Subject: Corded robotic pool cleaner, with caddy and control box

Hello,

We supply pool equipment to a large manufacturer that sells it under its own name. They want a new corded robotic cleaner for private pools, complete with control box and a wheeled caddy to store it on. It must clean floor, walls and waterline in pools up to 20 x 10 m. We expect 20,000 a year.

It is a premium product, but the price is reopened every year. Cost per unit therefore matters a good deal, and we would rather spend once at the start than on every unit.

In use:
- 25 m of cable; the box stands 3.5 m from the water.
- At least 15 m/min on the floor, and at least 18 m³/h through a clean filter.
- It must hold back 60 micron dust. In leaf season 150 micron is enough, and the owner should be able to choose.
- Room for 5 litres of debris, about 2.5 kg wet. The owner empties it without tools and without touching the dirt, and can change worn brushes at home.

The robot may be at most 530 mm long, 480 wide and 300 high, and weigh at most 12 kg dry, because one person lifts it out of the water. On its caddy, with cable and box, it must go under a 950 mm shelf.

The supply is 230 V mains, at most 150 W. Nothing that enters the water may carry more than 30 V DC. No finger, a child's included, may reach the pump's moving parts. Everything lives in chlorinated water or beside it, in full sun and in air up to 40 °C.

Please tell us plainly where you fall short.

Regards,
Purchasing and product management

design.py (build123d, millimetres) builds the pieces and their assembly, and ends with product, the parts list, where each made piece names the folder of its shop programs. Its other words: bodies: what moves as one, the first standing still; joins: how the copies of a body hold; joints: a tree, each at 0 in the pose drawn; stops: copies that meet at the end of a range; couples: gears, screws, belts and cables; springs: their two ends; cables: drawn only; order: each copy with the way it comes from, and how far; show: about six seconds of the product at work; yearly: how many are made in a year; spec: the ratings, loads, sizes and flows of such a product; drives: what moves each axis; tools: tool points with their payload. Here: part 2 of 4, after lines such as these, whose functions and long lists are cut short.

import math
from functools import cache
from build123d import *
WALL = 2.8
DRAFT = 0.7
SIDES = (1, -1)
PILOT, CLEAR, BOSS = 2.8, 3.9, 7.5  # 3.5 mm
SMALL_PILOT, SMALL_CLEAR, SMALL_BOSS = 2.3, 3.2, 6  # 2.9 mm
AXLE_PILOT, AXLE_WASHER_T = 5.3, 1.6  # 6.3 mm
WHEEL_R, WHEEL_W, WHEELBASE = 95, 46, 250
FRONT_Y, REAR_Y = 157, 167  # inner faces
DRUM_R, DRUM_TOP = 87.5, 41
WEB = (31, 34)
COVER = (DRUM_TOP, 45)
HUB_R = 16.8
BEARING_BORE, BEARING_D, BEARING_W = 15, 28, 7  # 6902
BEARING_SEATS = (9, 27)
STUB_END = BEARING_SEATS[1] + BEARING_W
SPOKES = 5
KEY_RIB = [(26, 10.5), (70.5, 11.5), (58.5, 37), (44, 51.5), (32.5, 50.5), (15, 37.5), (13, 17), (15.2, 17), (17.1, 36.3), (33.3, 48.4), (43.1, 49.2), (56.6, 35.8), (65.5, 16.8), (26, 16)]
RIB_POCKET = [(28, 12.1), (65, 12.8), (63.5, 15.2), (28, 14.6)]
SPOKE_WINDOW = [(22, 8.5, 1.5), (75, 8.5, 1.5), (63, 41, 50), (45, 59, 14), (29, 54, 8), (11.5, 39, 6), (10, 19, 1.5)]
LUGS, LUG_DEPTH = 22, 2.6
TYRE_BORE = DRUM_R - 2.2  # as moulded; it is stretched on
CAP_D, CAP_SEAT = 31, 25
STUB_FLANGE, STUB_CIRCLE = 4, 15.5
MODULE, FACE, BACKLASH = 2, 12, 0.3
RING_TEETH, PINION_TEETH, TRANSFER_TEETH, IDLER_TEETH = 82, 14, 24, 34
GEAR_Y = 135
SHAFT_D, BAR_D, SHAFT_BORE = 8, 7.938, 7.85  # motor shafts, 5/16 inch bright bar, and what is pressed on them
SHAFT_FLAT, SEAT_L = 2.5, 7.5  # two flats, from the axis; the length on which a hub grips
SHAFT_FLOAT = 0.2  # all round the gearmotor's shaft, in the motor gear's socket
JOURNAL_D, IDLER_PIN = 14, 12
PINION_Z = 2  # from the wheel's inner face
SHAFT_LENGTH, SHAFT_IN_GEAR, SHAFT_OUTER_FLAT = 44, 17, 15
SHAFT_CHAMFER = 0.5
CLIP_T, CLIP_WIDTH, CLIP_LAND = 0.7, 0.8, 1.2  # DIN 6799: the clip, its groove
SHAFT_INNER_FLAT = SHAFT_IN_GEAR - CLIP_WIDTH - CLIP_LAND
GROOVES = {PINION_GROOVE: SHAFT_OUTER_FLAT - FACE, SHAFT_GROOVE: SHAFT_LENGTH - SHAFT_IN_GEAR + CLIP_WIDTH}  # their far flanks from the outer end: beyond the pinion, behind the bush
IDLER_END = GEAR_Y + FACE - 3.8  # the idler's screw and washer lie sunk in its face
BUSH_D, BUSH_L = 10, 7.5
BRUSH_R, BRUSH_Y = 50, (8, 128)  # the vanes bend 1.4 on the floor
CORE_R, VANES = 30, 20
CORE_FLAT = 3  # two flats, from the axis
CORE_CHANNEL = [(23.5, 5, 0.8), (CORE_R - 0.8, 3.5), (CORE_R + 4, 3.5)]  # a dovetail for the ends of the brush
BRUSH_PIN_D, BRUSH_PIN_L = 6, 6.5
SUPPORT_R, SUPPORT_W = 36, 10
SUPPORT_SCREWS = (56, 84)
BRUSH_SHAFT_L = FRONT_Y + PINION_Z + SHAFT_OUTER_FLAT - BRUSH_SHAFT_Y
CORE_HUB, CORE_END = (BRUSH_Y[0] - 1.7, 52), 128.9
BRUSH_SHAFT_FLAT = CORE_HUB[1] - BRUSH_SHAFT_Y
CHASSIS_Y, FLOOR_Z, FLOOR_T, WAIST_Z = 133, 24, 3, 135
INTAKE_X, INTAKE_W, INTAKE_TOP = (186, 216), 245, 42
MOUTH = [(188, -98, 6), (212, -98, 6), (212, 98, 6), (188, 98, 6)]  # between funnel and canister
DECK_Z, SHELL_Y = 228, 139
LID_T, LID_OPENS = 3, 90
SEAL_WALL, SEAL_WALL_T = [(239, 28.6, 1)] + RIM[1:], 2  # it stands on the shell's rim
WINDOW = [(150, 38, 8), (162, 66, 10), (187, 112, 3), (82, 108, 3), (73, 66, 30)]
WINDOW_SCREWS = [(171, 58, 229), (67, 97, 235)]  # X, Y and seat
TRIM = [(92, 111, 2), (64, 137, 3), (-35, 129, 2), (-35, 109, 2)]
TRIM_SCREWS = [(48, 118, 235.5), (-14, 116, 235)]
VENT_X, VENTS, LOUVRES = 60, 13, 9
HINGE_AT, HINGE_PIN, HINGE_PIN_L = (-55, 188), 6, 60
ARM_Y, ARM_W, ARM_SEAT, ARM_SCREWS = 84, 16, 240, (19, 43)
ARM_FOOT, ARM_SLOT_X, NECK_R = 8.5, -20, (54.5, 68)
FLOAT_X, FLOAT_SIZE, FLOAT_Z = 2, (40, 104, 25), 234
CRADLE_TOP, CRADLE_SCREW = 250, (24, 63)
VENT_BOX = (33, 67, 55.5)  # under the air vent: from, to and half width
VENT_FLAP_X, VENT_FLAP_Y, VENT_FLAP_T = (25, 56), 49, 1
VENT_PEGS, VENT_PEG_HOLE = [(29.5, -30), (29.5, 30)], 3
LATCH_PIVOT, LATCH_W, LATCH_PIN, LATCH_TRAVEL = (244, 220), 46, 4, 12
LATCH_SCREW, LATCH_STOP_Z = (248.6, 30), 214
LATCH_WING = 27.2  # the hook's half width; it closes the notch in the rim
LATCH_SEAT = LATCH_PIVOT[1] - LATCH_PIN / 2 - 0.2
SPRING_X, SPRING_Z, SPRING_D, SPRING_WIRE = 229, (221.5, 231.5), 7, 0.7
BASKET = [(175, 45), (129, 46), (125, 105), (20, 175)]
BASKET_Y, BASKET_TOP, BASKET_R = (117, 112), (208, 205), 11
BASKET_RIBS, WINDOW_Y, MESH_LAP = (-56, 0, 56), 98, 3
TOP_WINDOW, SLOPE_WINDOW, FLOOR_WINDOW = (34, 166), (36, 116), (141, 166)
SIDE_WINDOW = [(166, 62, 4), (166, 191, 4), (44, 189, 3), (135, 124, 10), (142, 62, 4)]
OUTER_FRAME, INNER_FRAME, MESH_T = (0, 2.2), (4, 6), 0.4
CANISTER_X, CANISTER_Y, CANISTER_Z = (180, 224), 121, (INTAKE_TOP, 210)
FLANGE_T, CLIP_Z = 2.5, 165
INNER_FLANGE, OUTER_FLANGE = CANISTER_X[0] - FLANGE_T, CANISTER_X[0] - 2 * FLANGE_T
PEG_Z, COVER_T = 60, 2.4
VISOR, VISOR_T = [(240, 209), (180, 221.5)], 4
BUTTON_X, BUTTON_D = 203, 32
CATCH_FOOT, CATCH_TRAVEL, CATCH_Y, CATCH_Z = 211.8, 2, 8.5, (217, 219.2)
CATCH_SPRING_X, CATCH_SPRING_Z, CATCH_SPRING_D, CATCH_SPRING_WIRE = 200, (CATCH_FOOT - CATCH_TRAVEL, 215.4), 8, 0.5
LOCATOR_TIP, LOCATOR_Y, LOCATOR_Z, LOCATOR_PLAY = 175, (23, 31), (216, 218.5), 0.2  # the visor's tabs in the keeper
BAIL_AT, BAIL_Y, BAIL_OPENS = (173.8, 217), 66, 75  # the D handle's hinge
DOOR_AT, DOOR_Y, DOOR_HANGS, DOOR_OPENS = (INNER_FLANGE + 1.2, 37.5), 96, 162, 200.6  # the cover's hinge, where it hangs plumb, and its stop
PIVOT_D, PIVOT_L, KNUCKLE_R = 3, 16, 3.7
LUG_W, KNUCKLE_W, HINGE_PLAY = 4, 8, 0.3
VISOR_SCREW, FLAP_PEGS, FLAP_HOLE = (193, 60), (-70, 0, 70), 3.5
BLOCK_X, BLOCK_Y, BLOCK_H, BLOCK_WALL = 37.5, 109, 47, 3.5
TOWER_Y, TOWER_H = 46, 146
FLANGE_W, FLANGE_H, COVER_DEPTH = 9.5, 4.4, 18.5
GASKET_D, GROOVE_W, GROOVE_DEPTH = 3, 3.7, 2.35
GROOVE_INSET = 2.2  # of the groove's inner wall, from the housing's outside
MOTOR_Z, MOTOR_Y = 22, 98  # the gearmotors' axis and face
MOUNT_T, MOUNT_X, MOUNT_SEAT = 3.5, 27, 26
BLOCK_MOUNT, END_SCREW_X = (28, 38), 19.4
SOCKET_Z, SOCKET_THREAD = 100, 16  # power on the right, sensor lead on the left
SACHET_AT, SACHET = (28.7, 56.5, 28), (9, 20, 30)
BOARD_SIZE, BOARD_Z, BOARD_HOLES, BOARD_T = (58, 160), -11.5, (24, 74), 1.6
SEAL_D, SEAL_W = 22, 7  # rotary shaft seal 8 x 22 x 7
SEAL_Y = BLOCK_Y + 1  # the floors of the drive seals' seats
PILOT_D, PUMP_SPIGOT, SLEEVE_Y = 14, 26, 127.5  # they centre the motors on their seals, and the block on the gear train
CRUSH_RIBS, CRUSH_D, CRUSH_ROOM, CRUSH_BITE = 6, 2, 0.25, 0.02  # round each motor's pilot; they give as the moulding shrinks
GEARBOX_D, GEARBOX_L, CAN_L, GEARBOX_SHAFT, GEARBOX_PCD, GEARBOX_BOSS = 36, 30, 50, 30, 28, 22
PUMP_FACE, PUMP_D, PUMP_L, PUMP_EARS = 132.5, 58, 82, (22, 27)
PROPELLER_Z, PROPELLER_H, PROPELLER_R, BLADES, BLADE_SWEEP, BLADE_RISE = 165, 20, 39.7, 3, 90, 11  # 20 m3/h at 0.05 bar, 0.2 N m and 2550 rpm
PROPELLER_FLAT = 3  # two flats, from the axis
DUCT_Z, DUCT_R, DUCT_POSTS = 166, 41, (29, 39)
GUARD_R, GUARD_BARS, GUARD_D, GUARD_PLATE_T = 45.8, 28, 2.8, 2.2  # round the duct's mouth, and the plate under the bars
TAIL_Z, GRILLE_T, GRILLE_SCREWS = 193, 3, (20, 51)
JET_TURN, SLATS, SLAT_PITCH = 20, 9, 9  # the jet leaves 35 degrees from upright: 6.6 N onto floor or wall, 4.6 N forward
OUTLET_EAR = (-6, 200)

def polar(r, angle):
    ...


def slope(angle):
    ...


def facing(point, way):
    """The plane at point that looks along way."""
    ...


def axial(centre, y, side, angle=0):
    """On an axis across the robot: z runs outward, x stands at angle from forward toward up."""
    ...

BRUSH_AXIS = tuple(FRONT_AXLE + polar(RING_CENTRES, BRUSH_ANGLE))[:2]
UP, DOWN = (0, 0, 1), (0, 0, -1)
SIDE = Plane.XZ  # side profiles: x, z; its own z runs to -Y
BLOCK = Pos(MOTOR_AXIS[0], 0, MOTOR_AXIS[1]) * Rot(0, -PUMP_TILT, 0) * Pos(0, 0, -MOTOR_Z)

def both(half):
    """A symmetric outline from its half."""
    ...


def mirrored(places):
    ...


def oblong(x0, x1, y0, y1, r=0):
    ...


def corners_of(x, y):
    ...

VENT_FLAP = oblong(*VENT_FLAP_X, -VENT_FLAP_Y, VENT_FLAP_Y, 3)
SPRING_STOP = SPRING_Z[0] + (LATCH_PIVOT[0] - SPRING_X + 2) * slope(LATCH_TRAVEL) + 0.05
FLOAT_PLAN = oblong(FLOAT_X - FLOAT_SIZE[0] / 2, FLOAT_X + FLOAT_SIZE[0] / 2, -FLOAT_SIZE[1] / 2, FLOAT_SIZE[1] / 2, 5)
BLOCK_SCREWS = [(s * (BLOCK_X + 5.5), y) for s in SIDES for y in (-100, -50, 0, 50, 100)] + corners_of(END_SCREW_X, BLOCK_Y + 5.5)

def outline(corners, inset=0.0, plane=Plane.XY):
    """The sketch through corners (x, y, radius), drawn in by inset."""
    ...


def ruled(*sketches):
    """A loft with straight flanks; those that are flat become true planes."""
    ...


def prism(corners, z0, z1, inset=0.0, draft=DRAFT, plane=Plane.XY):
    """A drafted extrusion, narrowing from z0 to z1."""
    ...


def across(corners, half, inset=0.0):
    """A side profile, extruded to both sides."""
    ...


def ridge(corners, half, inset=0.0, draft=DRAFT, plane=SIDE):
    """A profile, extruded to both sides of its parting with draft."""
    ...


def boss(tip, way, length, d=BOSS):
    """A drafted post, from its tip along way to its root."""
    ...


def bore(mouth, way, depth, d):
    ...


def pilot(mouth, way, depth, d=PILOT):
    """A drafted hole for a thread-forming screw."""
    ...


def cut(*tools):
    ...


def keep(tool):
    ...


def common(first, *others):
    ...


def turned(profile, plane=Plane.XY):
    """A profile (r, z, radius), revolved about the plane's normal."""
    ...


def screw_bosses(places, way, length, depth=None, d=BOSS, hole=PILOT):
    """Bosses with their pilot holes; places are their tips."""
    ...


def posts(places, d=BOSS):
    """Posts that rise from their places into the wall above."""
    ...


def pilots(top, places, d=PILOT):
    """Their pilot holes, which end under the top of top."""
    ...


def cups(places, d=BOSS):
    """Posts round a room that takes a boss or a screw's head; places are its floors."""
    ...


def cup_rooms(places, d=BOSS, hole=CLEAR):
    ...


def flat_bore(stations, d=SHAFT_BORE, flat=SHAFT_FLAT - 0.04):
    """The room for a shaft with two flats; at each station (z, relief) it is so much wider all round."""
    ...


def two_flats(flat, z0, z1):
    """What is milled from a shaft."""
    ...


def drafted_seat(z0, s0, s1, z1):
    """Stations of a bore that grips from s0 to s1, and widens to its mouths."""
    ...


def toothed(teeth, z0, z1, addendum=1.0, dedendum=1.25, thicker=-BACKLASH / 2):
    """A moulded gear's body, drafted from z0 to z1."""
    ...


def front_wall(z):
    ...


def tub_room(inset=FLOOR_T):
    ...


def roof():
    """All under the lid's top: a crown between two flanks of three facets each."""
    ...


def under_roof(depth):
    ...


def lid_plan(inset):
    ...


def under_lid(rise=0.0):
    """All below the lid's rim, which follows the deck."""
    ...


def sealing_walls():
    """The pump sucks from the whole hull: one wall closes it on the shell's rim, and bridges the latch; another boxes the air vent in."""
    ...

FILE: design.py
def make_lid():
    (px, pz), r = LATCH_PIVOT, LATCH_PIN / 2 + 0.2
    screws = mirrored(WINDOW_SCREWS + [(x, ARM_Y, ARM_SEAT) for x in ARM_SCREWS] + [(*CRADLE_SCREW, CRADLE_TOP)])
    latch_screws = mirrored([(*LATCH_SCREW, LATCH_SEAT)])
    ribs = [prism(oblong(FLOAT_X - 14, FLOAT_X + 14, y - 1, y + 1), 270, FLOAT_Z + FLOAT_SIZE[2] - 0.5) for y in (-30, 30)]
    ribs += [prism(oblong(-44, ARM_SCREWS[1], s * ARM_Y - 1.1, s * ARM_Y + 1.1), 256, ARM_SEAT) for s in SIDES]
    ribs += [prism(oblong(SEAL_WALL[0][0] + 1, x, y - 1.5, y + 1.5), 240, LATCH_SEAT) for x, y, _ in latch_screws]
    ribs += [prism(oblong(271.3, 274, -15, 15), 225, LATCH_STOP_Z), boss((SPRING_X, 0, SPRING_Z[1]), UP, 8, SPRING_D + 1), boss((SPRING_X, 0, SPRING_STOP), UP, 10, 4)]
    vents = [prism(oblong(VENT_X - 4, VENT_X + 4, y - 2, y + 2, 1), 264, 250) for y in (8 * (k - VENTS // 2) for k in range(VENTS))]
    louvres = [prism([(x, s * 68), (x + 3.6, s * 68), (x - 0.4, s * 83), (x - 4, s * 83)], 270, 244) for x in (7 * k - 10 for k in range(LOUVRES)) for s in SIDES]
    with BuildPart() as lid:
        add(common(roof(), lid_plan(0)))
        room = common(under_roof(LID_T), lid_plan(WALL)).fuse(under_lid())
        cut(room.cut(*posts(screws), *posts(latch_screws, SMALL_BOSS), *cups(mirrored(TRIM_SCREWS), SMALL_BOSS), *ribs, *sealing_walls()))
        cut(Compound(louvres).cut(under_roof(1.7)), *lid_windows(), *vents, *cup_rooms(mirrored(TRIM_SCREWS), SMALL_BOSS, SMALL_CLEAR),
            *pilots(under_roof(LID_T), screws), *pilots(under_roof(1.6), latch_screws, SMALL_PILOT),
            across([(px - r - 0.1, LATCH_SEAT - 1), (px + r + 0.1, LATCH_SEAT - 1), (px + r, pz + r, r - 0.1), (px - r, pz + r, r - 0.1)], 35))  # the latch's bearings
    return lid.part


def lid_windows():
    return [prism(both(WINDOW), 260, 215), prism(oblong(246, 270, -LATCH_W / 2 - 0.8, LATCH_W / 2 + 0.8, 1), 236, 212)]


def make_window():
    screws = mirrored(WINDOW_SCREWS)
    with BuildPart() as window:
        flange = prism(both(WINDOW), 210, 262, -5).fuse(*[bore((x, y, 210), UP, 52, 18) for x, y, _ in screws])
        add(common(flange, across(oblong(50, 200, 200, 270), WINDOW[2][1] + 3.5), under_roof(LID_T + 0.2)))  # under the lid
        add(common(prism(both(WINDOW), 215, 262, 0.8), roof()))
        cut(under_roof(LID_T + 2.4).cut(*cups(screws)))
        cut(common(prism(both(WINDOW), 205, 262, 3.2), under_roof(2.6)), *cup_rooms(screws))
    return window.part


@cache
def make_trim_left():
    with BuildPart() as trim:
        add(prism(TRIM, 228, 256, 0.3, 1))
        keep(under_roof(-2.8))
        cut(under_roof(-0.2).cut(*posts(TRIM_SCREWS, SMALL_BOSS)))
        cut(*pilots(under_roof(-1.5), TRIM_SCREWS, SMALL_PILOT))
    return trim.part


def make_trim_right():
    with BuildPart() as trim:
        add(mirror(make_trim_left(), Plane.XZ, mode=Mode.PRIVATE))
    return trim.part


def make_latch():
    px, pz = LATCH_PIVOT
    pad = [(247.2, 230.6, 1), (268.8, 220.8, 1), (268.8, LATCH_STOP_Z), (274, LATCH_STOP_Z), (274, 211.5), (266, 211.5), (266, 218.8), (249.6, 226.2), (246.5, 218.5)]
    hook = [(239.6, 218.5), (239.6, 201), (244, 201), (244, 199.8), (239, 193), (236.6, 193), (236.4, 218.5), (SPRING_X - 5, 218.5), (SPRING_X - 5, SPRING_Z[0]), (244.2, SPRING_Z[0])]
    with BuildPart() as latch:
        add(ridge(pad + hook, LATCH_W / 2, draft=0.55))
        add(ridge(oblong(236.4, 239.6, 201, SPRING_Z[0]), LATCH_WING, 0.1, 0.55))
        add([boss((px, s * 33, pz), (0, -s, 0), 33, LATCH_PIN - 0.2) for s in SIDES])
    return latch.part


def make_latch_spring():
    with BuildPart() as spring:
        with BuildSketch():
            Circle(SPRING_D / 2)
            Circle(SPRING_D / 2 - SPRING_WIRE, mode=Mode.SUBTRACT)
        extrude(amount=SPRING_Z[1] - SPRING_Z[0])
    return spring.part


def make_hinge_arm():
    """A gooseneck that rises through the deck under the lid; when the lid is open, a flat on its spoke meets the deck from below."""
    (hx, hz), (inner, outer), low = HINGE_AT, NECK_R, ARM_SEAT - ARM_FOOT
    about = lambda r, angle, *radius: (*tuple(Vector(hx, hz) + polar(r, angle))[:2], *radius)
    flat, edge = hx + DECK_Z - WALL - hz, hz + hx - ARM_SLOT_X - 2.5
    spoke = [(hx + 4, hz + 4.5), (flat, edge + 13, 3), (flat, edge, 1.2), (flat + 4.5, edge)]
    foot = [(-22, low), (-34, low), (-34, ARM_SEAT), (ARM_SCREWS[1] + 5, ARM_SEAT), (ARM_SCREWS[1] + 5, low), (-2, low, 3)]
    shape = spoke + [about(inner + 5.3, a, 44) for a in (-19, 29)] + foot + [about(outer + 7, a, 54) for a in (14, -37)] + [about(outer, -62, 6), (hx - 5, hz - 3.5)]
    lands = [bore((hx, -ARM_W, hz), (0, 1, 0), 2 * ARM_W, 12), *(bore((x, 0, low), UP, ARM_FOOT, 9) for x in ARM_SCREWS)]
    with BuildPart() as arm:
        add(ridge(shape, ARM_W / 2))
        add([boss((hx, s * ARM_W / 2, hz), (0, -s, 0), ARM_W / 2, 13) for s in SIDES])
        cut(*[prism(shape, s * (ARM_W / 2 + 0.1), s * 1.7, 2.8, plane=SIDE).cut(*lands) for s in SIDES])
        cut(bore((hx, -ARM_W, hz), (0, 1, 0), 2 * ARM_W, HINGE_PIN + 0.3), *[bore((x, 0, ARM_SEAT), DOWN, ARM_FOOT + 0.5, CLEAR) for x in ARM_SCREWS])
    return arm.part


def make_float():
    with BuildPart() as block:
        extrude(outline(FLOAT_PLAN, 0, Plane.XY.offset(FLOAT_Z + FLOAT_SIZE[2])), -FLOAT_SIZE[2], taper=1.5)
        fillet(block.edges().group_by(Axis.Z)[0], 3)
        cut(*[prism(oblong(FLOAT_X - 4, FLOAT_X + 10, y0, y1, 4), FLOAT_Z, FLOAT_Z + 1, draft=20) for y0, y1 in ((-45, -26), (-21, 21), (26, 45))])
    return block.part


def make_float_cradle():
    """Its lip closes the box under the air vent, and is the seat of the vent flap."""
    (sx, sy), (_, front, half) = CRADLE_SCREW, VENT_BOX
    with BuildPart() as cradle:
        add(prism(FLOAT_PLAN, CRADLE_TOP, FLOAT_Z - 2, -2.1, 1.5))
        with BuildSketch(Plane.XY.offset(CRADLE_TOP)):
            add(outline(both([(front, half, 4), (sx + 9, half), (sx + 6, sy + 5, 4), (sx - 6, sy + 5, 4), (sx - 10, 53)])))
        extrude(amount=-2)
        add([boss((x, y, CRADLE_TOP + 3), DOWN, 3.5, VENT_PEG_HOLE + 0.4) for x, y in VENT_PEGS])
        cut(prism(FLOAT_PLAN, CRADLE_TOP, FLOAT_Z, 0, 1.5), prism(FLOAT_PLAN, FLOAT_Z - 3, FLOAT_Z + 1, 5, 0))
        cut(*[bore((sx, s * sy, CRADLE_TOP), DOWN, 2, CLEAR) for s in SIDES], *[bore((FLOAT_X - 17.6, s * 32, FLOAT_Z), DOWN, 2, 2) for s in SIDES])
        with BuildSketch(Plane.XY.offset(CRADLE_TOP)):
            with Locations((VENT_FLAP_X[1] - 8, 0)):
                with GridLocations(0, 18, 1, 5):
                    SlotOverall(15, 6, rotation=90)  # the valve's ports
        extrude(amount=-2, mode=Mode.SUBTRACT)
    return cradle.part


def make_vent_flap():
    """Trapped air lifts it as the robot sinks; the pump's suction holds it shut."""
    with BuildPart() as flap:
        extrude(outline(VENT_FLAP), VENT_FLAP_T)
        with Locations(*VENT_PEGS):
            Hole(VENT_PEG_HOLE / 2)
    return flap.part


# ---------------------------------------------------------------- Wheels, gears and brushes

def spoked(solid):
    return [Rot(0, 0, 360 * k / SPOKES) * solid for k in range(SPOKES)]


def make_wheel():
    """The drum with its ring gear; five ribs key it to the cover."""
    inner, outer = BEARING_SEATS
    seat, shoulder = BEARING_D / 2 - 0.04, BEARING_D / 2 - 1.1
    with BuildPart() as wheel:
        add(turned([(seat + 0.6, inner), (HUB_R - 0.2, inner), (HUB_R + 0.1, WEB[0]), (75, WEB[0]), (75, PINION_Z - 0.5), (DRUM_R - 2.8, PINION_Z - 0.5), (DRUM_R - 1.9, 0), (DRUM_R + 2, 0), (DRUM_R + 2, 2),
                    (DRUM_R, 2), (DRUM_R - 0.45, DRUM_TOP), (DRUM_R - 2.9, DRUM_TOP), (DRUM_R - 3.1, WEB[1]), (HUB_R, WEB[1]), (HUB_R - 0.08, DRUM_TOP), (seat + 0.5, DRUM_TOP),
                    (seat, outer + BEARING_W), (seat, outer), (shoulder + 0.1, outer), (shoulder, inner + BEARING_W), (seat, inner + BEARING_W), (seat, inner + 0.6)]))
        add(spoked(prism(KEY_RIB, WEB[1], COVER[1] - 0.6, -0.15)))
        cut(*spoked(prism(RIB_POCKET, WEB[0], COVER[1] - 3)))  # cores out the broad part of each rib
        cut(ring_gear_room().cut(bore((0, 0, 0), UP, WEB[1], 100)))
    return wheel.part


def ring_gear_room():
    return toothed(RING_TEETH, PINION_Z - 0.5, WEB[0], 1.25, 0.75, 0.4)


def make_wheel_cover():
    low, top = COVER
    with BuildPart() as cover:
        add(turned([(CAP_SEAT / 2, low + 1.5), (HUB_R - 0.13, low + 1.5), (HUB_R - 0.05, low - 5), (HUB_R + 2, low - 5), (HUB_R + 2.2, low + 1.5), (77, low + 1.5), (78, low), (DRUM_R - 0.6, low),
                    (DRUM_R - 0.63, low + 2.2), (83.6, low + 2.2), (83, top + 0.5, 1), (80.5, top + 0.5, 0.5), (80, top - 0.6), (79, top - 0.6), (78.5, top + 0.3, 0.5), (77, top + 0.3), (75.5, top),
                    (19, top), (18, top + 1, 0.6), (CAP_D / 2 + 0.6, top + 1), (CAP_D / 2 + 0.3, top - 1), (CAP_SEAT / 2, top - 1)]))
        add(spoked(prism(SPOKE_WINDOW, low + 1.6, low - 0.4, -0.8, 20)))
        cut(*spoked(prism(SPOKE_WINDOW, top + 0.1, top - 2.2, 0, 35)))
        cut(*spoked(prism(KEY_RIB, low - 1, top, -0.45, 0)))
    return cover.part


def make_tyre():
    r, w, mid = WHEEL_R, WHEEL_W, WHEEL_W / 2 + 1
    with BuildPart() as tyre:
        add(turned([(TYRE_BORE + 0.2, 2), (r - 2.2, 2, 1.5), (r - 0.4, 10, 30), (r, mid - 1), (r - 1, mid - 0.7), (r - 1, mid + 0.7), (r, mid + 1), (r - 0.4, w - 8, 30), (r - 2.2, w, 3),
                    (84, w, 0.8), (84, COVER[0] + 2.2), (TYRE_BORE - 0.2, COVER[0] + 2.2)]))
        floor = Plane((r - LUG_DEPTH, 0, 0), x_dir=(0, 1, 0), z_dir=(1, 0, 0))
        notch = [(-4.5, 27), (-4.5, 10), (-2.2, 4), (2.2, 4), (4.5, 10), (4.5, 27)]
        sipe = [(-1.4, 27), (-1, 9), (1, 9), (1.4, 27)]
        tools = []
        for s, shift in ((1, 0), (-1, 0.25)):
            for shape, phase in ((notch, 0), (sipe, 0.5)):
                gap = prism([(u, mid + s * v) for u, v in shape], 0, 5, draft=0, plane=floor)
                tools += [Rot(0, 0, 360 * (k + phase + shift) / LUGS) * gap for k in range(LUGS)]
        cut(*tools)
    return tyre.part


def make_hub_cap():
    """Snaps into a wall of 1.5; zero is that wall's face."""
    r = CAP_SEAT / 2 - 0.1
    with BuildPart() as cap:
        add(turned([(0, 2.6), (10, 2.3), (10.6, 1.5), (11.6, 1.5), (12.2, 2.1), (CAP_D / 2, 1.8, 1), (CAP_D / 2, 0), (r, 0), (r, -1.55), (r + 0.45, -1.55), (r + 0.45, -1.95), (r - 0.4, -5), (r - 1.3, -5), (r - 1.4, 0.2), (0, 0.8)]))
    return cap.part


def make_stub_axle():
    r, inner = BEARING_BORE / 2 + 0.02, BEARING_SEATS[0]
    with BuildPart() as stub:
        add(turned([(0, -6.5), (8.6, -6.5), (9, -6), (9, -STUB_FLANGE), (20.06, -STUB_FLANGE), (20, 0), (11, 0, 1), (r + 1.8, inner), (r, inner), (r, STUB_END - 0.6), (r - 0.6, STUB_END), (0, STUB_END)]))
        cut(turned([(0, -7), (7, -7), (6.8, 0), (5.2, inner - 3), (3.7, inner - 1), (3.5, inner + 6), (AXLE_PILOT / 2 + 0.2, inner + 8), (AXLE_PILOT / 2, STUB_END), (0, STUB_END)]))
        with PolarLocations(STUB_CIRCLE, 3):
            Hole(CLEAR / 2)
    return stub.part


def gear_pocket(inner, outer, floor, mouth):
    lean = abs(mouth - floor) * slope(1.5)
    return turned([(inner + lean, floor), (outer - lean, floor), (outer, mouth), (inner, mouth)])


def make_pinion():
    with BuildPart() as pinion:
        add(toothed(PINION_TEETH, 0, FACE))
        cut(gear_pocket(6.2, 9.2, FACE - 2.5, 0), flat_bore(drafted_seat(0, FACE - SEAT_L, FACE, FACE)))
    return pinion.part


def transfer_gear(inward, outward, stations):
    """A gear with a journal that reaches inward through the chassis, and a hub that reaches outward."""
    r, root, hub_end = JOURNAL_D / 2, MODULE * (TRANSFER_TEETH / 2 - 1.25), FACE + outward - CLIP_WIDTH
    with BuildPart() as gear:
        add(toothed(TRANSFER_TEETH, 0, FACE))
        cut(gear_pocket(r, root - 3, FACE / 2 + 1.5, FACE), gear_pocket(r + 0.1, root - 3, FACE / 2 - 1.5, 0))
        add(boss((0, 0, -inward), UP, inward + 1, JOURNAL_D - 2 * inward * slope(DRAFT)))
        if outward:
            add(boss((0, 0, FACE + outward), DOWN, outward, JOURNAL_D - 0.3))
        cut(flat_bore(stations), bore((0, 0, hub_end), UP, 1, JOURNAL_D + 2))  # the shaft's clip lies on the hub
        cut(Solid.make_cone(SHAFT_D / 2 + 0.2, SHAFT_D / 2 + 0.3, 2, Plane.XY.offset(hub_end - CLIP_LAND - 0.2)))  # room for the shoulder beside its groove
    return gear.part


def make_transfer_gear():
    inward = SHAFT_IN_GEAR - FACE
    return transfer_gear(inward, 0, drafted_seat(-inward, 0, SEAT_L, FACE))

def make_motor_gear():
    """It runs in the chassis and, by the pinion's shaft, in the side panel; the gearmotor's shaft floats in its socket, and brings only torque. The bore narrows between the shafts' ends."""
    inward, outward = GEAR_Y - (MOTOR_Y + GEARBOX_SHAFT - 9.5), REAR_Y - FRONT_Y
    motor_end, pinion_end = MOTOR_Y + GEARBOX_SHAFT - GEAR_Y, FACE + outward - SHAFT_IN_GEAR
    motor_seat = [(z, relief + (SHAFT_D - SHAFT_BORE) / 2 + SHAFT_FLOAT) for z, relief in drafted_seat(-inward, motor_end + 0.5 - SEAT_L, motor_end + 0.5, motor_end + 0.5)]
    return transfer_gear(inward, outward, motor_seat + [(0, -0.3)] + drafted_seat(pinion_end, pinion_end, pinion_end + SEAT_L, FACE + outward))


def make_idler_gear():
    root, hub = MODULE * (IDLER_TEETH / 2 - 1.25), IDLER_END - GEAR_Y - 0.3
    with BuildPart() as gear:
        add(toothed(IDLER_TEETH, FACE, 0))  # drafted against its mates, so that the flanks bear over the whole face
        cut(gear_pocket(9, root - 3, 5.5, FACE), gear_pocket(9, root - 3, 2.5, 0), boss((0, 0, hub), UP, FACE, 20))
        cut(boss((0, 0, hub + 0.3), DOWN, hub + 1, IDLER_PIN - 0.2))
    return gear.part


def geared_shaft(length, inner_flat, pin=0, inner_depth=SHAFT_FLAT):
    """Zero is the inner end. The outer end has two flats for the pinion; one clip keeps the pinion on, the other the shaft in its bush."""
    r, small, c = BAR_D / 2, BRUSH_PIN_D / 2 - 0.02, SHAFT_CHAMFER
    start = [(0, 0), *[(small - c, 0), (small, c), (small, pin)] * (pin > 0), (r - c, pin), (r, pin + c)]
    grooves = [(x, length - g + dz) for d, g in reversed(GROOVES.items()) for x, dz in ((r, 0), (d / 2, 0), (d / 2, CLIP_WIDTH), (r, CLIP_WIDTH))]
    with BuildPart() as shaft:
        add(turned(start + grooves + [(r, length - c), (r - c, length), (0, length)]))
        cut(*two_flats(inner_depth, -1, inner_flat), *two_flats(SHAFT_FLAT, length - SHAFT_OUTER_FLAT, length + 1))
    return shaft.part


def make_pinion_shaft():
    return geared_shaft(SHAFT_LENGTH, SHAFT_INNER_FLAT)


def make_brush_shaft():
    return geared_shaft(BRUSH_SHAFT_L, BRUSH_SHAFT_FLAT, BRUSH_PIN_L, CORE_FLAT)


def make_brush_core():
    """z is the distance from the robot's middle. The hub grips the shaft's flats; a bush in the outer end keeps the core from rocking."""
    (y0, y1), (h0, h1), r = BRUSH_Y, CORE_HUB, CORE_R
    with BuildPart() as core:
        add(turned([(0, h0), (6.6, h0), (7, h1 - 3), (r - 2.6, h1 - 3), (r - 2.2, y0), (r - 0.45, y0), (r, h1), (r - 0.75, y1), (r - 2.2, y1), (r - 3, h1), (7.7, h1), (7, CORE_END), (0, CORE_END)]))
        both_ways = lambda corners, inset, lean: ruled(*(outline(corners, inset + lean * abs(z - h1) * slope(0.55), Plane.XY.offset(z)) for z in (y0, h1, y1)))
        add(common(both_ways(both([(20.6, 7.9, 3), (r + 2, 6.6)]), 0, 1), turned([(0, y0), (r - 1.2, y0), (r - 1.2, y1), (0, y1)])))
        cut(both_ways(both(CORE_CHANNEL), 0, -1))
        cut(flat_bore(drafted_seat(h0, h1 - SEAT_L, h1, h1), flat=CORE_FLAT - 0.04), Solid.make_cone(SHAFT_D / 2 + 0.05, SHAFT_D / 2 + 0.8, CORE_END - h1, Plane.XY.offset(h1)), bore((0, 0, CORE_END), DOWN, BUSH_L - 0.7, BUSH_D))
        with BuildSketch(Plane.XY.offset(h1 - 4)):
            with PolarLocations(17, 4, 45):
                Circle(5)
        extrude(amount=5, mode=Mode.SUBTRACT)  # the core floods and drains
    return core.part


def make_brush():
    """A slit mat that wraps round the core; its ends hook into the core's dovetail, so the owner changes it in place."""
    (y0, y1), (floor, wide, _), (mouth, narrow) = BRUSH_Y, *CORE_CHANNEL[:2]
    with BuildPart() as brush:
        with BuildSketch(Plane.XY.offset(y0)):
            Circle(CORE_R + 2.2)
            with PolarLocations(0, VANES, 180 / VANES):
                Polygon((CORE_R, -1.4), (BRUSH_R + 1, -0.6), (BRUSH_R + 1, 0.6), (CORE_R, 1.4), align=None)
            Circle(CORE_R - 1.2, mode=Mode.SUBTRACT)  # it is stretched on
            add(outline(both([(floor + 0.5, wide, 0.6), (mouth + 0.5, narrow)])))
            add(outline(both([(floor, wide - 2.2), (mouth, narrow - 2.3), (CORE_R + 3, narrow - 2.3)])), mode=Mode.SUBTRACT)
        extrude(amount=y1 - y0)
        keep(turned([(0, y0), (BRUSH_R - 7, y0), (BRUSH_R, y0 + 5), (BRUSH_R, y1 - 5), (BRUSH_R - 7, y1), (0, y1)]))
    return brush.part


def make_centre_support():
    (x, z), half = BRUSH_AXIS, SUPPORT_W / 2
    arm = [(front_wall(44), 44), (x - 20, z - 24), (x, z + 30), (front_wall(94), 94)]
    with BuildPart() as support:
        add(turned([(0, -half), (SUPPORT_R - 0.1, -half, 1.5), (SUPPORT_R, 0), (SUPPORT_R - 0.1, half, 1.5), (0, half)], axial(BRUSH_AXIS, 0, 1)))
        add(ridge(arm, half - 0.2, draft=0.55))
        for s in SIDES:
            cut(axial(BRUSH_AXIS, 0, s).location * gear_pocket(7, SUPPORT_R - 3.4, 1.5, half + 1))
            cut(prism(arm, s * half, s * 1.5, 3, 1.5, SIDE).cut(bore((x, -9, z), (0, 1, 0), 18, 2 * SUPPORT_R - 1)))
        add([boss((front_wall(z) + 13, 0, z), (-1, 0, 0), 12.5) for z in SUPPORT_SCREWS])
        cut(*[pilot((front_wall(z) - 1, 0, z), (1, 0, 0), 12.5) for z in SUPPORT_SCREWS], bore((x, -9, z), (0, 1, 0), 18, 8))
    return support.part



def block_plan(y=BLOCK_Y):
    return oblong(-BLOCK_X, BLOCK_X, -y, y, 8)


def block_body(inset, z0=0):
    return prism(block_plan(), z0, BLOCK_H - inset, inset, 0.6).fuse(prism(block_plan(TOWER_Y), z0, TOWER_H - inset, inset, 0.6))


def tower_wall(side):
    """The tower's outer face where a socket sits, looking outward."""
    return facing((0, side * (TOWER_Y - SOCKET_Z * slope(0.6)), SOCKET_Z), (0, side, slope(0.6)))


def block_sleeve(side, longer=0):
    """Round a drive shaft's seal; the block lies on it in the chassis."""
    return boss((0, side * (SLEEVE_Y + longer), MOTOR_Z), (0, -side, 0), SLEEVE_Y + longer - BLOCK_Y + 1.6, SEAL_D + 6 - 2 * longer * slope(DRAFT))


def sachet_plan():
    (x, y, _), (thick, wide, _) = SACHET_AT, SACHET
    return oblong(x - thick / 2, x + thick / 2 + 0.6, y - wide / 2, y + wide / 2)


def crush_ribs(circle, root, tip):
    """Round ribs along z, with a lead-in at their tips."""
    r, length = CRUSH_D / 2, abs(tip - root)
    profile = [(0, 0), (r, 0), (r, length - 0.6), (r - CRUSH_ROOM - 0.1, length), (0, length)]
    return [turned(profile, facing((*polar(circle / 2, 360 * k / CRUSH_RIBS), root), (0, 0, tip - root))) for k in range(CRUSH_RIBS)]


def ribbed_bore(d, mouth, floor):
    """The room for a motor's centring boss."""
    return bore((0, 0, mouth), UP, floor - mouth, d + 2 * CRUSH_ROOM).cut(*crush_ribs(d + CRUSH_D - 2 * CRUSH_BITE, floor, mouth))


def make_motor_housing():
    with BuildPart() as housing:
        add(block_body(0))
        add(prism(block_plan(), 0, FLANGE_H, -FLANGE_W, 1))
        screw_bosses([(x, y, 13) for x, y in BLOCK_SCREWS], DOWN, 9, 13)
        for s in SIDES:
            add([prism(oblong(x - 1.2, x + 1.2, s * (BLOCK_Y - 1), s * (BLOCK_Y + 3)), 4, 13) for x in (-END_SCREW_X, END_SCREW_X)])
            add(block_sleeve(s))
            posts = [boss((k * BLOCK_MOUNT[0], s * CHASSIS_Y, BLOCK_MOUNT[1]), (0, -s, 0), CHASSIS_Y - BLOCK_Y + 2) for k in SIDES]
            add([common(post, BLOCK.inverse() * tub_room()) for post in posts])
            cut(*[pilot((k * BLOCK_MOUNT[0], s * (CHASSIS_Y - 2), BLOCK_MOUNT[1]), (0, -s, 0), CHASSIS_Y - BLOCK_Y - 2) for k in SIDES])
        cut(block_body(BLOCK_WALL))
        cut(prism(block_plan(), 0, GROOVE_DEPTH, GROOVE_INSET - GROOVE_W, 0).cut(prism(block_plan(), 0, GROOVE_DEPTH, GROOVE_INSET, 0)))
        add(prism(sachet_plan(), BLOCK_H - 2, SACHET_AT[2] - 8, -2.1, 0.5).cut(prism(sachet_plan(), SACHET_AT[2] - 9, BLOCK_H - BLOCK_WALL, -0.4, 0.5)))  # the desiccant's pocket
        screw_bosses([(x, y, MOUNT_SEAT) for x, y in corners_of(MOUNT_X, MOTOR_Y + 1.5)], UP, BLOCK_H - MOUNT_SEAT - 2, BLOCK_H - MOUNT_SEAT - BLOCK_WALL)
        screw_bosses([(x, y, PUMP_FACE) for x, y in corners_of(*PUMP_EARS)], UP, TOWER_H - PUMP_FACE - 2, TOWER_H - PUMP_FACE - 2.6)
        screw_bosses([(x, y, DUCT_Z) for x, y in corners_of(*DUCT_POSTS)], DOWN, DUCT_Z - TOWER_H + 1, DUCT_Z - TOWER_H)
        floor = TOWER_H - SEAL_W - 0.4
        add(boss((0, 0, PUMP_FACE + 0.3), UP, TOWER_H - PUMP_FACE - 3, PUMP_SPIGOT + 4.2))
        cut(ribbed_bore(PUMP_SPIGOT, PUMP_FACE + 0.3, floor - 3))
        r, deep = SEAL_D / 2, SLEEVE_Y - SEAL_Y
        seat = lambda hole: [(0, -6), (hole / 2, -6), (hole / 2, 0), (r, 0), (r, SEAL_W - 0.2), (r + 0.5, SEAL_W + 0.5), (r + 0.65, deep), (0, deep)]
        cut(turned(seat(10), Plane.XY.offset(floor)), *[turned(seat(PILOT_D), facing((0, s * SEAL_Y, MOTOR_Z), (0, s, 0))) for s in SIDES])
        cut(*[bore((0, s * (TOWER_Y + 1), SOCKET_Z), (0, -s, 0), 7, SOCKET_THREAD + 0.4) for s in SIDES])
    return housing.part


def make_motor_cover():
    with BuildPart() as cover:
        add(prism(block_plan(), 0, -COVER_DEPTH, draft=2))
        add(prism(block_plan(), 0, -BLOCK_WALL, -FLANGE_W, 1))
        add([ruled(*(outline(oblong(-x, x, y - t, y + t), 0, Plane.XY.offset(z)) for x, t, z in ((BLOCK_X + 8, 1.3, -BLOCK_WALL + 0.5), (BLOCK_X - 1.5, 1, 1 - COVER_DEPTH)))) for y in (-75, -25, 25, 75)])
        add(prism(block_plan(), 0, 2, BLOCK_WALL + 0.25, 4))  # pilot
        cut(prism(block_plan(), 2, 0, BLOCK_WALL + 1.6, 1), prism(block_plan(), 0, 3 - COVER_DEPTH, BLOCK_WALL + 1.6, 1).cut(prism(block_plan(), 1, 2)))
        x, y, z = SACHET_AT
        add([prism(oblong(x + 0.9, x + 4.9, y + dy - 1.3, y + dy + 1.3), 2 - COVER_DEPTH, z - SACHET[2] / 2) for dy in (-4, 4)])  # keep the desiccant in its pocket
        add([boss((x, y, 2 - COVER_DEPTH - 7), UP, 6, SMALL_BOSS) for x, y in corners_of(*BOARD_HOLES)])
        screw_bosses([(x, y, BOARD_Z) for x, y in corners_of(*BOARD_HOLES)], DOWN, 5, 9.5, SMALL_BOSS, SMALL_PILOT)
        cut(*[bore((x, y, 0), DOWN, BLOCK_WALL, CLEAR) for x, y in BLOCK_SCREWS])
    return cover.part


def make_block_gasket():
    """A moulded cord, as it is before the cover squeezes it by a fifth."""
    middle = GROOVE_INSET - GROOVE_W / 2
    with BuildPart() as gasket:
        extrude(outline(block_plan(), middle - GASKET_D / 2 + 0.2, Plane.XY.offset((GROOVE_DEPTH - GASKET_D) / 2)), GASKET_D)
        cut(prism(block_plan(), -1, GASKET_D, middle + GASKET_D / 2 - 0.2, 0))
        fillet(gasket.edges().filter_by(Axis.Z, reverse=True), 1.1)
    return gasket.part


def make_motor_mount():
    """Zero is the gearbox's face; y points to the cover. Its nose enters the bore behind the shaft seal."""
    seat = MOTOR_Z - MOUNT_SEAT
    with BuildPart() as mount:
        extrude(outline(both([(18, 0, 1), (18, 14, 6), (8, MOUNT_X - 1, 1), (seat + 0.6, MOUNT_X - 1, 0.5), (-16, 14, 8)])[1:], 0, Plane((0, 0, 0), x_dir=(0, 1, 0), z_dir=UP)), MOUNT_T, taper=1)
        add([bore((s * MOUNT_X, seat, 1.5), (0, 1, 0), 8.5, 8.4) for s in SIDES])
        cut(*[bore((s * MOUNT_X, seat - 3, 1.5), (0, 1, 0), 20, CLEAR) for s in SIDES])
        cut(*[bore((s * MOUNT_X, seat + 8.5, 1.5), (0, 1, 0), 10, 8.4) for s in SIDES], *[bore((s * MOUNT_X, seat, 1.5), (0, -1, 0), 12, 8.4) for s in SIDES])
        nose, end = PILOT_D / 2 - CRUSH_ROOM, SEAL_Y - MOTOR_Y - 1
        add(turned([(0, 1), (13.5, 1), (13.2, MOUNT_T + 1.6), (nose, MOUNT_T + 1.6), (nose, end - 0.6), (nose - 0.5, end), (0, end)]))
        add(crush_ribs(PILOT_D - CRUSH_D + 2 * CRUSH_BITE, MOUNT_T, end - 0.7))
        cut(ribbed_bore(GEARBOX_BOSS, 0, 2.7), boss((0, 0, end), DOWN, end, SHAFT_D + 1))
        with PolarLocations(GEARBOX_PCD / 2, 4, 45):
            Hole(1.6)
            with Locations((0, 0, MOUNT_T)):
                Cylinder(3.1, 3, align=(Align.CENTER, Align.CENTER, Align.MIN), mode=Mode.SUBTRACT)
    return mount.part


def make_motor_board():
    with BuildPart() as board:
        with BuildSketch():
            RectangleRounded(*BOARD_SIZE, 2)
            with Locations(*corners_of(*BOARD_HOLES)):
                Circle(SMALL_CLEAR / 2, mode=Mode.SUBTRACT)
        extrude(amount=BOARD_T)
    return board.part


def blade_section(angle, r0, r1, below, above):
    """A radial cut through a blade's screw surface."""
    z = 5 + BLADE_RISE * angle / BLADE_SWEEP
    return Wire.make_polygon([(*polar(r, -angle), z + dz) for r, dz in ((r0, -below), (r1, -below), (r1, above), (r0, above))])


def make_propeller():
    """Left-handed: it blows outward when it turns anticlockwise, seen from the outlet, so its drag tightens its screw. The blades thin toward both edges."""
    halves = [0.5 + 0.8 * math.sin(math.pi * k / 6) for k in range(7)]
    with BuildPart() as propeller:
        add(turned([(0, 0), (7, 0), (7.1, 4.4), (6.85, PROPELLER_H - 1), (6, PROPELLER_H), (0, PROPELLER_H)]))
        blade = Solid.make_loft([blade_section(BLADE_SWEEP * k / 6, 6, PROPELLER_R, half, half) for k, half in enumerate(halves)])
        add([Rot(0, 0, 360 * k / BLADES) * blade for k in range(BLADES)])
        cut(flat_bore(drafted_seat(0, PROPELLER_H - 3 - SEAT_L, PROPELLER_H - 3, PROPELLER_H - 3), SHAFT_D + 0.06, PROPELLER_FLAT + 0.03), boss((0, 0, PROPELLER_H - 4), UP, 5, 4.3))
    return propeller.part


def guard_bars():
    """Where the inlet's bars stand; the duct's posts take the place of four."""
    bars = [polar(GUARD_R, 360 * k / GUARD_BARS) for k in range(GUARD_BARS)]
    return [(x, y) for x, y in bars if math.dist((abs(x), abs(y)), DUCT_POSTS) > BOSS - 1]


def make_inlet_plate():
    """Pressed over the duct's posts, it lies on the tower: no finger slides up inside the bars, and its hollows hold their ends."""
    (x, y), t = DUCT_POSTS, GUARD_PLATE_T
    with BuildPart() as plate:
        with BuildSketch():
            add(outline(oblong(-x - 6, x + 6, -y - 6, y + 6, 6)))
            Circle(GUARD_R + 3.5)
            Circle(30, mode=Mode.SUBTRACT)
            with Locations(*corners_of(x, y)):
                Circle(BOSS / 2 + (DUCT_Z - TOWER_H) * slope(DRAFT) - 0.04, mode=Mode.SUBTRACT)
        extrude(amount=t)
        cut(*[Solid.make_cone(GUARD_D / 2 + 0.1, GUARD_D / 2 + 0.75, 1.5, Plane((*bar, t - 1.4))) for bar in guard_bars()])
    return plate.part


def make_pump_duct():
    r, top = DUCT_R, TAIL_Z - 0.3
    with BuildPart() as duct:
        extrude(outline(oblong(-34.5, 34.5, -57, 57, 10), 0, Plane.XY.offset(DUCT_Z)), 3)
        add(turned([(0, DUCT_Z), (r + 7, DUCT_Z), (r + 7, DUCT_Z + 2.5), (r + 3.2, DUCT_Z + 3), (r + 2.5, top), (0, top)]))
        cut(turned([(0, DUCT_Z), (r + 3, DUCT_Z), (r + 0.3, DUCT_Z + 2.8), (r, top), (0, top)]))
        screw_bosses([(x, y, TAIL_Z) for x, y in corners_of(*GRILLE_SCREWS)], DOWN, TAIL_Z - DUCT_Z - 2, 13)
        cut(*[pilot((x, y, DUCT_Z), UP, TAIL_Z - DUCT_Z - 15, 4.4) for x, y in corners_of(*GRILLE_SCREWS)])  # cores the posts out from below
        cut(*[bore((x, y, DUCT_Z), UP, 3, CLEAR) for x, y in corners_of(*DUCT_POSTS)])
        add([boss((x, y, TOWER_H + 1), UP, DUCT_Z - TOWER_H - 0.5, GUARD_D) for x, y in guard_bars()])  # they keep fingers from the blades
    return duct.part


def along_jet(shape, z0, z1):
    """shape(inset), carried from z0 to z1 along the jet, with draft."""
    return ruled(*(Pos((z - TAIL_Z) * slope(JET_TURN), 0, z) * shape((z - z0) * slope(0.8)) for z in (z0, z1)))


def make_outlet_grille():
    """Nozzle and slats lean upward; the gaps stop a child's finger."""
    (ex, ez), face, r = OUTLET_EAR, TAIL_Z + GRILLE_T, DUCT_R
    top, plate = face + 36, lambda *corners: lambda inset: outline(oblong(*corners), inset)
    disc = lambda radius, way=1: lambda inset: Face(Wire.make_circle(radius - way * inset))
    with BuildPart() as grille:
        add([along_jet(plate(-53, 50, -66, 66, 8), TAIL_Z, face), along_jet(disc(r + 3), face - 1, top)])
        slats = [along_jet(plate(x - 1.2, x + 1.2, -r - 4, r + 4), TAIL_Z - 1, top + 1) for x in (SLAT_PITCH * (k - SLATS // 2) for k in range(SLATS))]
        cut(along_jet(disc(r - 0.2, -1), TAIL_Z - 0.5, top + 0.5).cut(*slats))
        cut(across([(-50, face + 33), (50, face + 3), (60, face + 3), (60, top + 2), (-50, top + 2)], 50))
        ear = [(ex - 10, face - 1), (ex + 7.5, face - 1), (ex + 5, ez + 5.5, 4.5), (ex - 5, ez + 5.5, 4.5)]
        add([common(across(ear, 100), prism(oblong(ex - 12, ex + 12, s * (r + 4.5), s * (r + 7.5)), face - 1, ez + 7)) for s in SIDES])
        add([along_jet(plate(ex - 3.2, ex - 0.8, s * (r + 1), s * (r + 5)), face - 1, ez + 2) for s in SIDES])
        cut(*[bore((ex, s * (r + 6), ez), (0, s, 0), 3, 4) for s in SIDES])
        cut(*[along_jet(plate(x - 3, x + 1.9, y - CLEAR / 2, y + CLEAR / 2, 1.8), TAIL_Z - 0.5, face + 0.5) for x, y in corners_of(*GRILLE_SCREWS)])
    return grille.part


# ---------------------------------------------------------------- Canister

def crosswise(x):
    """The plane across the robot at x: its x is Y, its y is Z."""
    return Plane.YZ.offset(x)


def basket_rows(inset):
    """At each X the half width, the bottom and the top; top and sides are flat."""
    (front, _), (rear, _) = BASKET[0], BASKET[-1]
    along = lambda ends, x: ends[0] + (ends[1] - ends[0]) * (front - x) / (front - rear)
    places = [(x + inset * (k > 0), low + inset * (0.53 if k > 1 else 1)) for k, (x, low) in enumerate(BASKET)]
    return [(x, along(BASKET_Y, x) - inset, low, along(BASKET_TOP, x) - inset) for x, low in places]


def basket(inset, front):
    """The filters' common form, drawn in by inset."""
    rows = basket_rows(inset)
    _, half, low, top = rows[0]
    rows = [(front, half + 0.15, low - 0.15, top + 0.15)] + rows
    return ruled(*(outline(oblong(-half, half, low, top, BASKET_R - inset), 0, crosswise(x)) for x, half, low, top in rows))


def basket_windows(reach=0):
    """The meshed openings, by the way they look."""
    edges = [-WINDOW_Y, *(y + dy for y in BASKET_RIBS for dy in (-3, 3)), WINDOW_Y]
    bays = list(zip(edges[::2], edges[1::2]))
    top = [prism(oblong(*TOP_WINDOW, *bay, 4), 196, 215 + reach, draft=0) for bay in bays]
    under = [prism(oblong(*span, *bay, 4), 30 - reach, 180, draft=0) for bay in bays for span in (SLOPE_WINDOW, FLOOR_WINDOW)]
    return {"+Z": top, "-Z": under, "+Y": [prism(SIDE_WINDOW, -125 - reach, -104, draft=0, plane=SIDE)], "-Y": [prism(SIDE_WINDOW, 104, 125 + reach, draft=0, plane=SIDE)]}


def mesh_outline(wall):
    """A flat panel, which laps the frame round its windows."""
    (x0, z0), (x1, z1) = BASKET[2:]
    spans = {"top": (TOP_WINDOW, 1), "floor": (FLOOR_WINDOW, 1), "slope": (SLOPE_WINDOW, math.hypot(x1 - x0, z1 - z0) / (x0 - x1))}
    if wall == "side":
        return [(x - TOP_WINDOW[1], z, r) for x, z, r in SIDE_WINDOW]
    (start, end), longer = spans[wall]
    return oblong((start - end) * longer, 0, -WINDOW_Y, WINDOW_Y, 4)


def mesh_places(layer):
    """Where the panels lie, flush with the frame's inside; each has its zero at its windows' front edge."""
    front, step, knee, rear = basket_rows(layer[1] + MESH_T)

    def place(a, b, x, outward):
        a, b = Vector(a), Vector(b)
        along = (a - b).normalized()
        normal = (Vector(outward) - along * along.dot(Vector(outward))).normalized()
        return Plane(b + along * ((x - b.X) / along.X), x_dir=along, z_dir=normal)

    level = lambda row, k: (row[0], 0, row[k])
    left, right = (place((front[0], s * front[1], 0), (rear[0], s * rear[1], 0), TOP_WINDOW[1], (0, -1, 0)) for s in SIDES)
    return [("top", place(level(front, 3), level(rear, 3), TOP_WINDOW[1], UP)), ("slope", place(level(knee, 2), level(rear, 2), SLOPE_WINDOW[1], DOWN)),
            ("floor", place(level(front, 2), level(step, 2), FLOOR_WINDOW[1], DOWN)), ("side", left.offset(-MESH_T)), ("side", right)]


def mesh_panel(wall):
    with BuildPart() as panel:
        extrude(outline(mesh_outline(wall), -MESH_LAP), MESH_T)
    return panel.part


def make_main_mesh():
    return mesh_panel("top")


def make_slope_mesh():
    return mesh_panel("slope")


def make_floor_mesh():
    return mesh_panel("floor")


def make_side_mesh():
    return mesh_panel("side")


def meshes(layer):
    return [place.location * mesh_panel(wall) for wall, place in mesh_places(layer)]


def canister_plan():
    return oblong(-CANISTER_Y, CANISTER_Y, *CANISTER_Z, 16)


def filter_frame(layer, flange_x):
    """It is moulded over five flat panels of mesh."""
    with BuildPart() as frame:
        add(basket(layer[0], flange_x + FLANGE_T))
        extrude(outline(canister_plan(), 0, crosswise(flange_x)), FLANGE_T)
        cut(basket(layer[1] + MESH_T, flange_x + FLANGE_T))
        cut(*meshes(layer))
        cut(*sum(basket_windows().values(), []))
    return frame.part


def knuckle(profile, y0, y1):
    """A hinge's lug on the canister, drafted both ways from the flange."""
    zs = [c[1] for c in profile]
    return common(across(profile, 130), ridge(oblong(y0, y1, min(zs), max(zs)), 14, -0.01, plane=crosswise(DOOR_AT[0])))


def pivot_holes(centre, y, d):
    """From y outward, on both sides."""
    return [bore((centre[0], s * y, centre[1]), (0, s, 0), PIVOT_L + 2, d) for s in SIDES]


def filter_pivots():
    """The main filter's holes for the pins of handle and cover: place, inner end, diameter."""
    return [(BAIL_AT, BAIL_Y, PIVOT_D + 0.2), (DOOR_AT, DOOR_Y - 0.1, PIVOT_D - 0.08)]


def make_main_filter():
    """It works alone, too. It carries the handle, the cover's hinge below and the keeper of its catch above."""
    (bx, bz), (dx, dz), r, rim, top = BAIL_AT, DOOR_AT, KNUCKLE_R, CANISTER_X[0], VISOR[1][1]
    lips = [oblong(-100, 100, z + s * (COVER_T + 0.3), z + s * (COVER_T + 2.3)) for z, s in zip(CANISTER_Z, SIDES)]
    barb = [(INNER_FLANGE, CANISTER_Y - 1), (INNER_FLANGE, CANISTER_Y + 0.3), (dx - 0.1, CANISTER_Y + 1.2), (rim, CANISTER_Y + 1.2), (rim, CANISTER_Y - 1)]
    ledge = top - VISOR_T  # the handle lies on it
    lug = [(dx, bz - r), (dx, bz + r), (bx - r, bz + r + 0.1, r - 0.6), (bx - r, ledge), (bx - 7.3, ledge - 0.05), (bx - 7.3, bz - r)]
    hinge_lug = [(INNER_FLANGE, CANISTER_Z[0] + 1), (INNER_FLANGE, dz + r), (dx - r, dz + r - 0.4, r - 1.2), (dx - r, dz - r, r - 0.3), (dx + r, dz - r, r - 0.3), (dx + r, dz + r - 0.4, r - 1.2), (rim, dz + r), (rim, CANISTER_Z[0] + 1)]
    with BuildPart() as frame:
        add(filter_frame(INNER_FRAME, INNER_FLANGE))
        add([prism(lip, rim, rim + 3.5, draft=5, plane=Plane.YZ) for lip in lips])
        add([prism([(x, s * y) for x, y in barb], CLIP_Z - 7, CLIP_Z + 7, draft=0) for s in SIDES])
        extrude(outline(oblong(-BAIL_Y - 6, BAIL_Y + 6, CANISTER_Z[1] - 1, top, 1), 0, crosswise(INNER_FLANGE)), FLANGE_T)
        add(common(ridge(oblong(-20, 20, top - 0.4, top + 2), 13, plane=crosswise(dx)), prism(both([(184, 13, 1), (dx, 19), (167, 16, 3)]), top - 1, top + 3, draft=0)))  # tab over the catch
        cut(prism(oblong(-CATCH_Y - 0.6, CATCH_Y + 0.6, CATCH_Z[0] - CATCH_TRAVEL - 0.3, CATCH_Z[1] + 0.3), INNER_FLANGE, rim, draft=0, plane=Plane.YZ))
        for s in SIDES:
            add([knuckle(lug, s * (BAIL_Y + HINGE_PLAY), s * (BAIL_Y + HINGE_PLAY + LUG_W)), knuckle(hinge_lug, s * DOOR_Y, s * (DOOR_Y + KNUCKLE_W))])
            slot = oblong(s * (LOCATOR_Y[0] - 1), s * (LOCATOR_Y[1] + 1), LOCATOR_Z[0] - LOCATOR_PLAY, LOCATOR_Z[1] + LOCATOR_PLAY, 0.5)
            cut(prism(slot, INNER_FLANGE, rim, draft=0, plane=Plane.YZ))  # for the visor's locator
        cut(*[hole for pivot in filter_pivots() for hole in pivot_holes(*pivot)])
    return frame.part


def clip_eyes():
    return across(oblong(INNER_FLANGE, CANISTER_X[0] + 0.1, CLIP_Z - 7.4, CLIP_Z + 7.4), 200).cut(across(oblong(170, 200, 0, 220), CANISTER_Y - 1))


def make_over_filter():
    """A leaf on each side clips over a barb on the main filter; a finger lifts it off."""
    x, root, tip = OUTER_FLANGE, CLIP_Z - 34, CLIP_Z + 13
    side = [(x, -2), (x, 2.8), (190, 2.6), (190, 1.5), (184, 0.4), (INNER_FLANGE, 0.3), (INNER_FLANGE, -2)]
    leaf = across([(170, root - 0.3), (184, root, 3), (184, CLIP_Z - 14), (191, CLIP_Z - 10, 3), (191, tip - 0.3, 3), (170, tip)], 135)
    with BuildPart() as frame:
        add(filter_frame(OUTER_FRAME, x))
        add([common(basket(-1.5, INNER_FLANGE), prism(oblong(BASKET[-1][0] + 2, x + 1, y - 2.2, y + 2.2), 204, 215, draft=0)).cut(basket(1, INNER_FLANGE)) for y in BASKET_RIBS])
        add([common(prism([(x, s * (CANISTER_Y + y)) for x, y in side], root - 5, tip + 5, draft=0), leaf) for s in SIDES])
        cut(clip_eyes(), *[prism(oblong(s * (CANISTER_Y - 1.1), s * (CANISTER_Y + 0.3), root + 8, tip + 1.5), x, INNER_FLANGE, draft=0, plane=Plane.YZ) for s in SIDES])
    return frame.part


def cover_body(inset):
    x0, x1 = CANISTER_X
    solid = prism(canister_plan(), x0, x1 - inset, inset, 0.6, Plane.YZ)
    return solid.fillet(11 - inset, solid.faces().sort_by(Axis.X)[-1].edges())


def make_canister_cover():
    """It swings down for emptying and hangs free; pushed further, its whole lower edge meets the basket's floor."""
    (x0, x1), (dx, dz), r = CANISTER_X, DOOR_AT, KNUCKLE_R
    lug = [(x0 + 0.2, CANISTER_Z[0] + 1), (x0 + 0.2, dz + r), (dx - r, dz + r - 0.4, r - 0.9), (dx - r, dz - r, r - 0.3), (dx + r + 0.2, dz - r, r - 0.3), (dx + r + 0.2, CANISTER_Z[0] + 1)]
    with BuildPart() as cover:
        add(cover_body(0))
        add([prism(oblong(y - 1.2, y + 1.2, 56, 196), x1 - 2, x1 + 4, draft=2, plane=Plane.YZ) for y in (-104, -55, 55, 104)])
        add([knuckle(lug, s * (DOOR_Y - HINGE_PLAY - KNUCKLE_W), s * (DOOR_Y - HINGE_PLAY)) for s in SIDES])
        cut(*pivot_holes(DOOR_AT, DOOR_Y - KNUCKLE_W - 1, PIVOT_D + 0.2))
        cut(cover_body(COVER_T), prism(MOUTH, INTAKE_TOP - 1, INTAKE_TOP + 4, draft=0))
        add([boss((x1 - COVER_T - 7, y, PEG_Z), (1, 0, 0), 7.5, 4) for y in FLAP_PEGS])
        cut(*[bore((VISOR_SCREW[0], s * VISOR_SCREW[1], CANISTER_Z[1] - 4), UP, 5, SMALL_CLEAR) for s in SIDES])
    return cover.part


def make_non_return_flap():
    x, z = CANISTER_X[1] - COVER_T, INTAKE_TOP + COVER_T + 0.45
    with BuildPart() as flap:
        add(across([(184, z), (x - 8, z, 4), (x, z + 8, 4), (x, PEG_Z + 6), (x - 3, PEG_Z + 6), (x - 3, z + 9, 3), (x - 9, z + 1.3, 3), (184, z + 1.3)], 102))
        cut(*[bore((x, y, PEG_Z), (-1, 0, 0), 4, FLAP_HOLE) for y in FLAP_PEGS])  # stretched over the cover's pegs
    return flap.part


def under_visor(depth):
    return across([(x, z - depth) for x, z in VISOR] + [(100, VISOR[1][1] - depth), (100, 190), (VISOR[0][0], 190)], 130)


def make_canister_visor():
    """It guides the catch's button, and shuts it in against the cover. Two locators enter the keeper, so that the catch rises with it under a full load."""
    rear, (low, high) = CANISTER_X[0] + 0.4, LOCATOR_Z
    plan = [(232, 0, 14), (224.5, 20, 4), (224.5, 111, 5), (rear, 116, 3)]
    locator = [(rear + 8, low), (LOCATOR_TIP + 1.7, low), (LOCATOR_TIP, low + 1), (LOCATOR_TIP, high - 0.5), (LOCATOR_TIP + 1.7, high), (rear + 8, high)]
    with BuildPart() as visor:
        add(common(prism(both(plan), 200, 225), under_visor(0)))
        add(common(prism(both([(230.5, 0, 13), (223, 17.5, 6), (rear + 1, 25.5, 1)]), 205, 225), under_visor(-0.7)))  # shield round the button
        cut(under_visor(VISOR_T), boss((BUTTON_X, 0, CATCH_FOOT - 5), UP, 20, BUTTON_D + 0.6), prism(both([(170, 21), (rear, 20), (190, 10)]), 231, 209))
        for s in SIDES:
            cut(prism(oblong(184.5, 190.5, s * 26, s * 109, 2.9), 224, 218, draft=20).cut(under_visor(0.6)))  # crease
            cut(prism(oblong(BUTTON_X + 10, 223, s * 8.6, s * 10, 0.6), 225, 205, draft=0).cut(under_visor(0.6)))
            add(common(boss((VISOR_SCREW[0], s * VISOR_SCREW[1], 205), UP, 20, SMALL_BOSS), under_visor(1.5)).cut(cover_body(0)))
            add(common(prism(oblong(182, 212, s * 98 - 1.1, s * 98 + 1.1), 222, 205), under_visor(1.5)).cut(cover_body(0)))
            add(Pos(0, s * sum(LOCATOR_Y) / 2) * across(locator, (LOCATOR_Y[1] - LOCATOR_Y[0]) / 2))
            cut(pilot((VISOR_SCREW[0], s * VISOR_SCREW[1], 209), UP, 8.4, SMALL_PILOT))
    return visor.part


def catch_underside():
    """From under the button to the tongue's tip."""
    return [(BUTTON_X, CATCH_FOOT), (CANISTER_X[0] + 6.4, CATCH_FOOT), (CANISTER_X[0] + 5.6, CATCH_Z[0]), (INNER_FLANGE - 4.3, CATCH_Z[0])]

def make_canister_catch():
    """A push button whose tongue hooks behind the main filter's keeper; two ears stop it under the visor."""
    (low, high), keeper, seat = CATCH_Z, INNER_FLANGE - 0.3, (CATCH_SPRING_X, 0, CATCH_SPRING_Z[1])
    tongue = catch_underside() + [(keeper - 4, low + 0.8), (keeper - 1.2, high + 1.5), (keeper, high + 1.5), (keeper, high), (190, high)]
    with BuildPart() as catch:
        add(common(boss((BUTTON_X, 0, 224), DOWN, 224 - CATCH_FOOT, BUTTON_D - 0.3), under_visor(-1.6)))
        add([common(prism(oblong(BUTTON_X + x - 1, BUTTON_X + x + 1, -8, 8, 0.9), 215, 224), under_visor(-2)) for x in (-5, 0, 5)])  # grip
        add(common(across(tongue, CATCH_Y + 1), prism(oblong(160, BUTTON_X, -CATCH_Y, CATCH_Y), CATCH_FOOT, high + 2)))
        add(common(prism(oblong(194, 201, -BUTTON_D / 2 - 4, BUTTON_D / 2 + 4, 1.5), CATCH_FOOT, low), under_visor(VISOR_T)))
        room = Solid.make_cone(BUTTON_D / 2 - 2, BUTTON_D / 2 - 2.2, 12, Plane((BUTTON_X, 0, CATCH_FOOT)))
        cut(common(room, under_visor(0.4)).cut(boss(seat, UP, 6, CATCH_SPRING_D + 1), boss((*seat[:2], seat[2] - 1.5), UP, 2, CATCH_SPRING_D - 1.6)))
    return catch.part


def make_catch_spring():
    return ring(CATCH_SPRING_D - 2 * CATCH_SPRING_WIRE, CATCH_SPRING_D, CATCH_SPRING_Z[1] - CATCH_SPRING_Z[0])
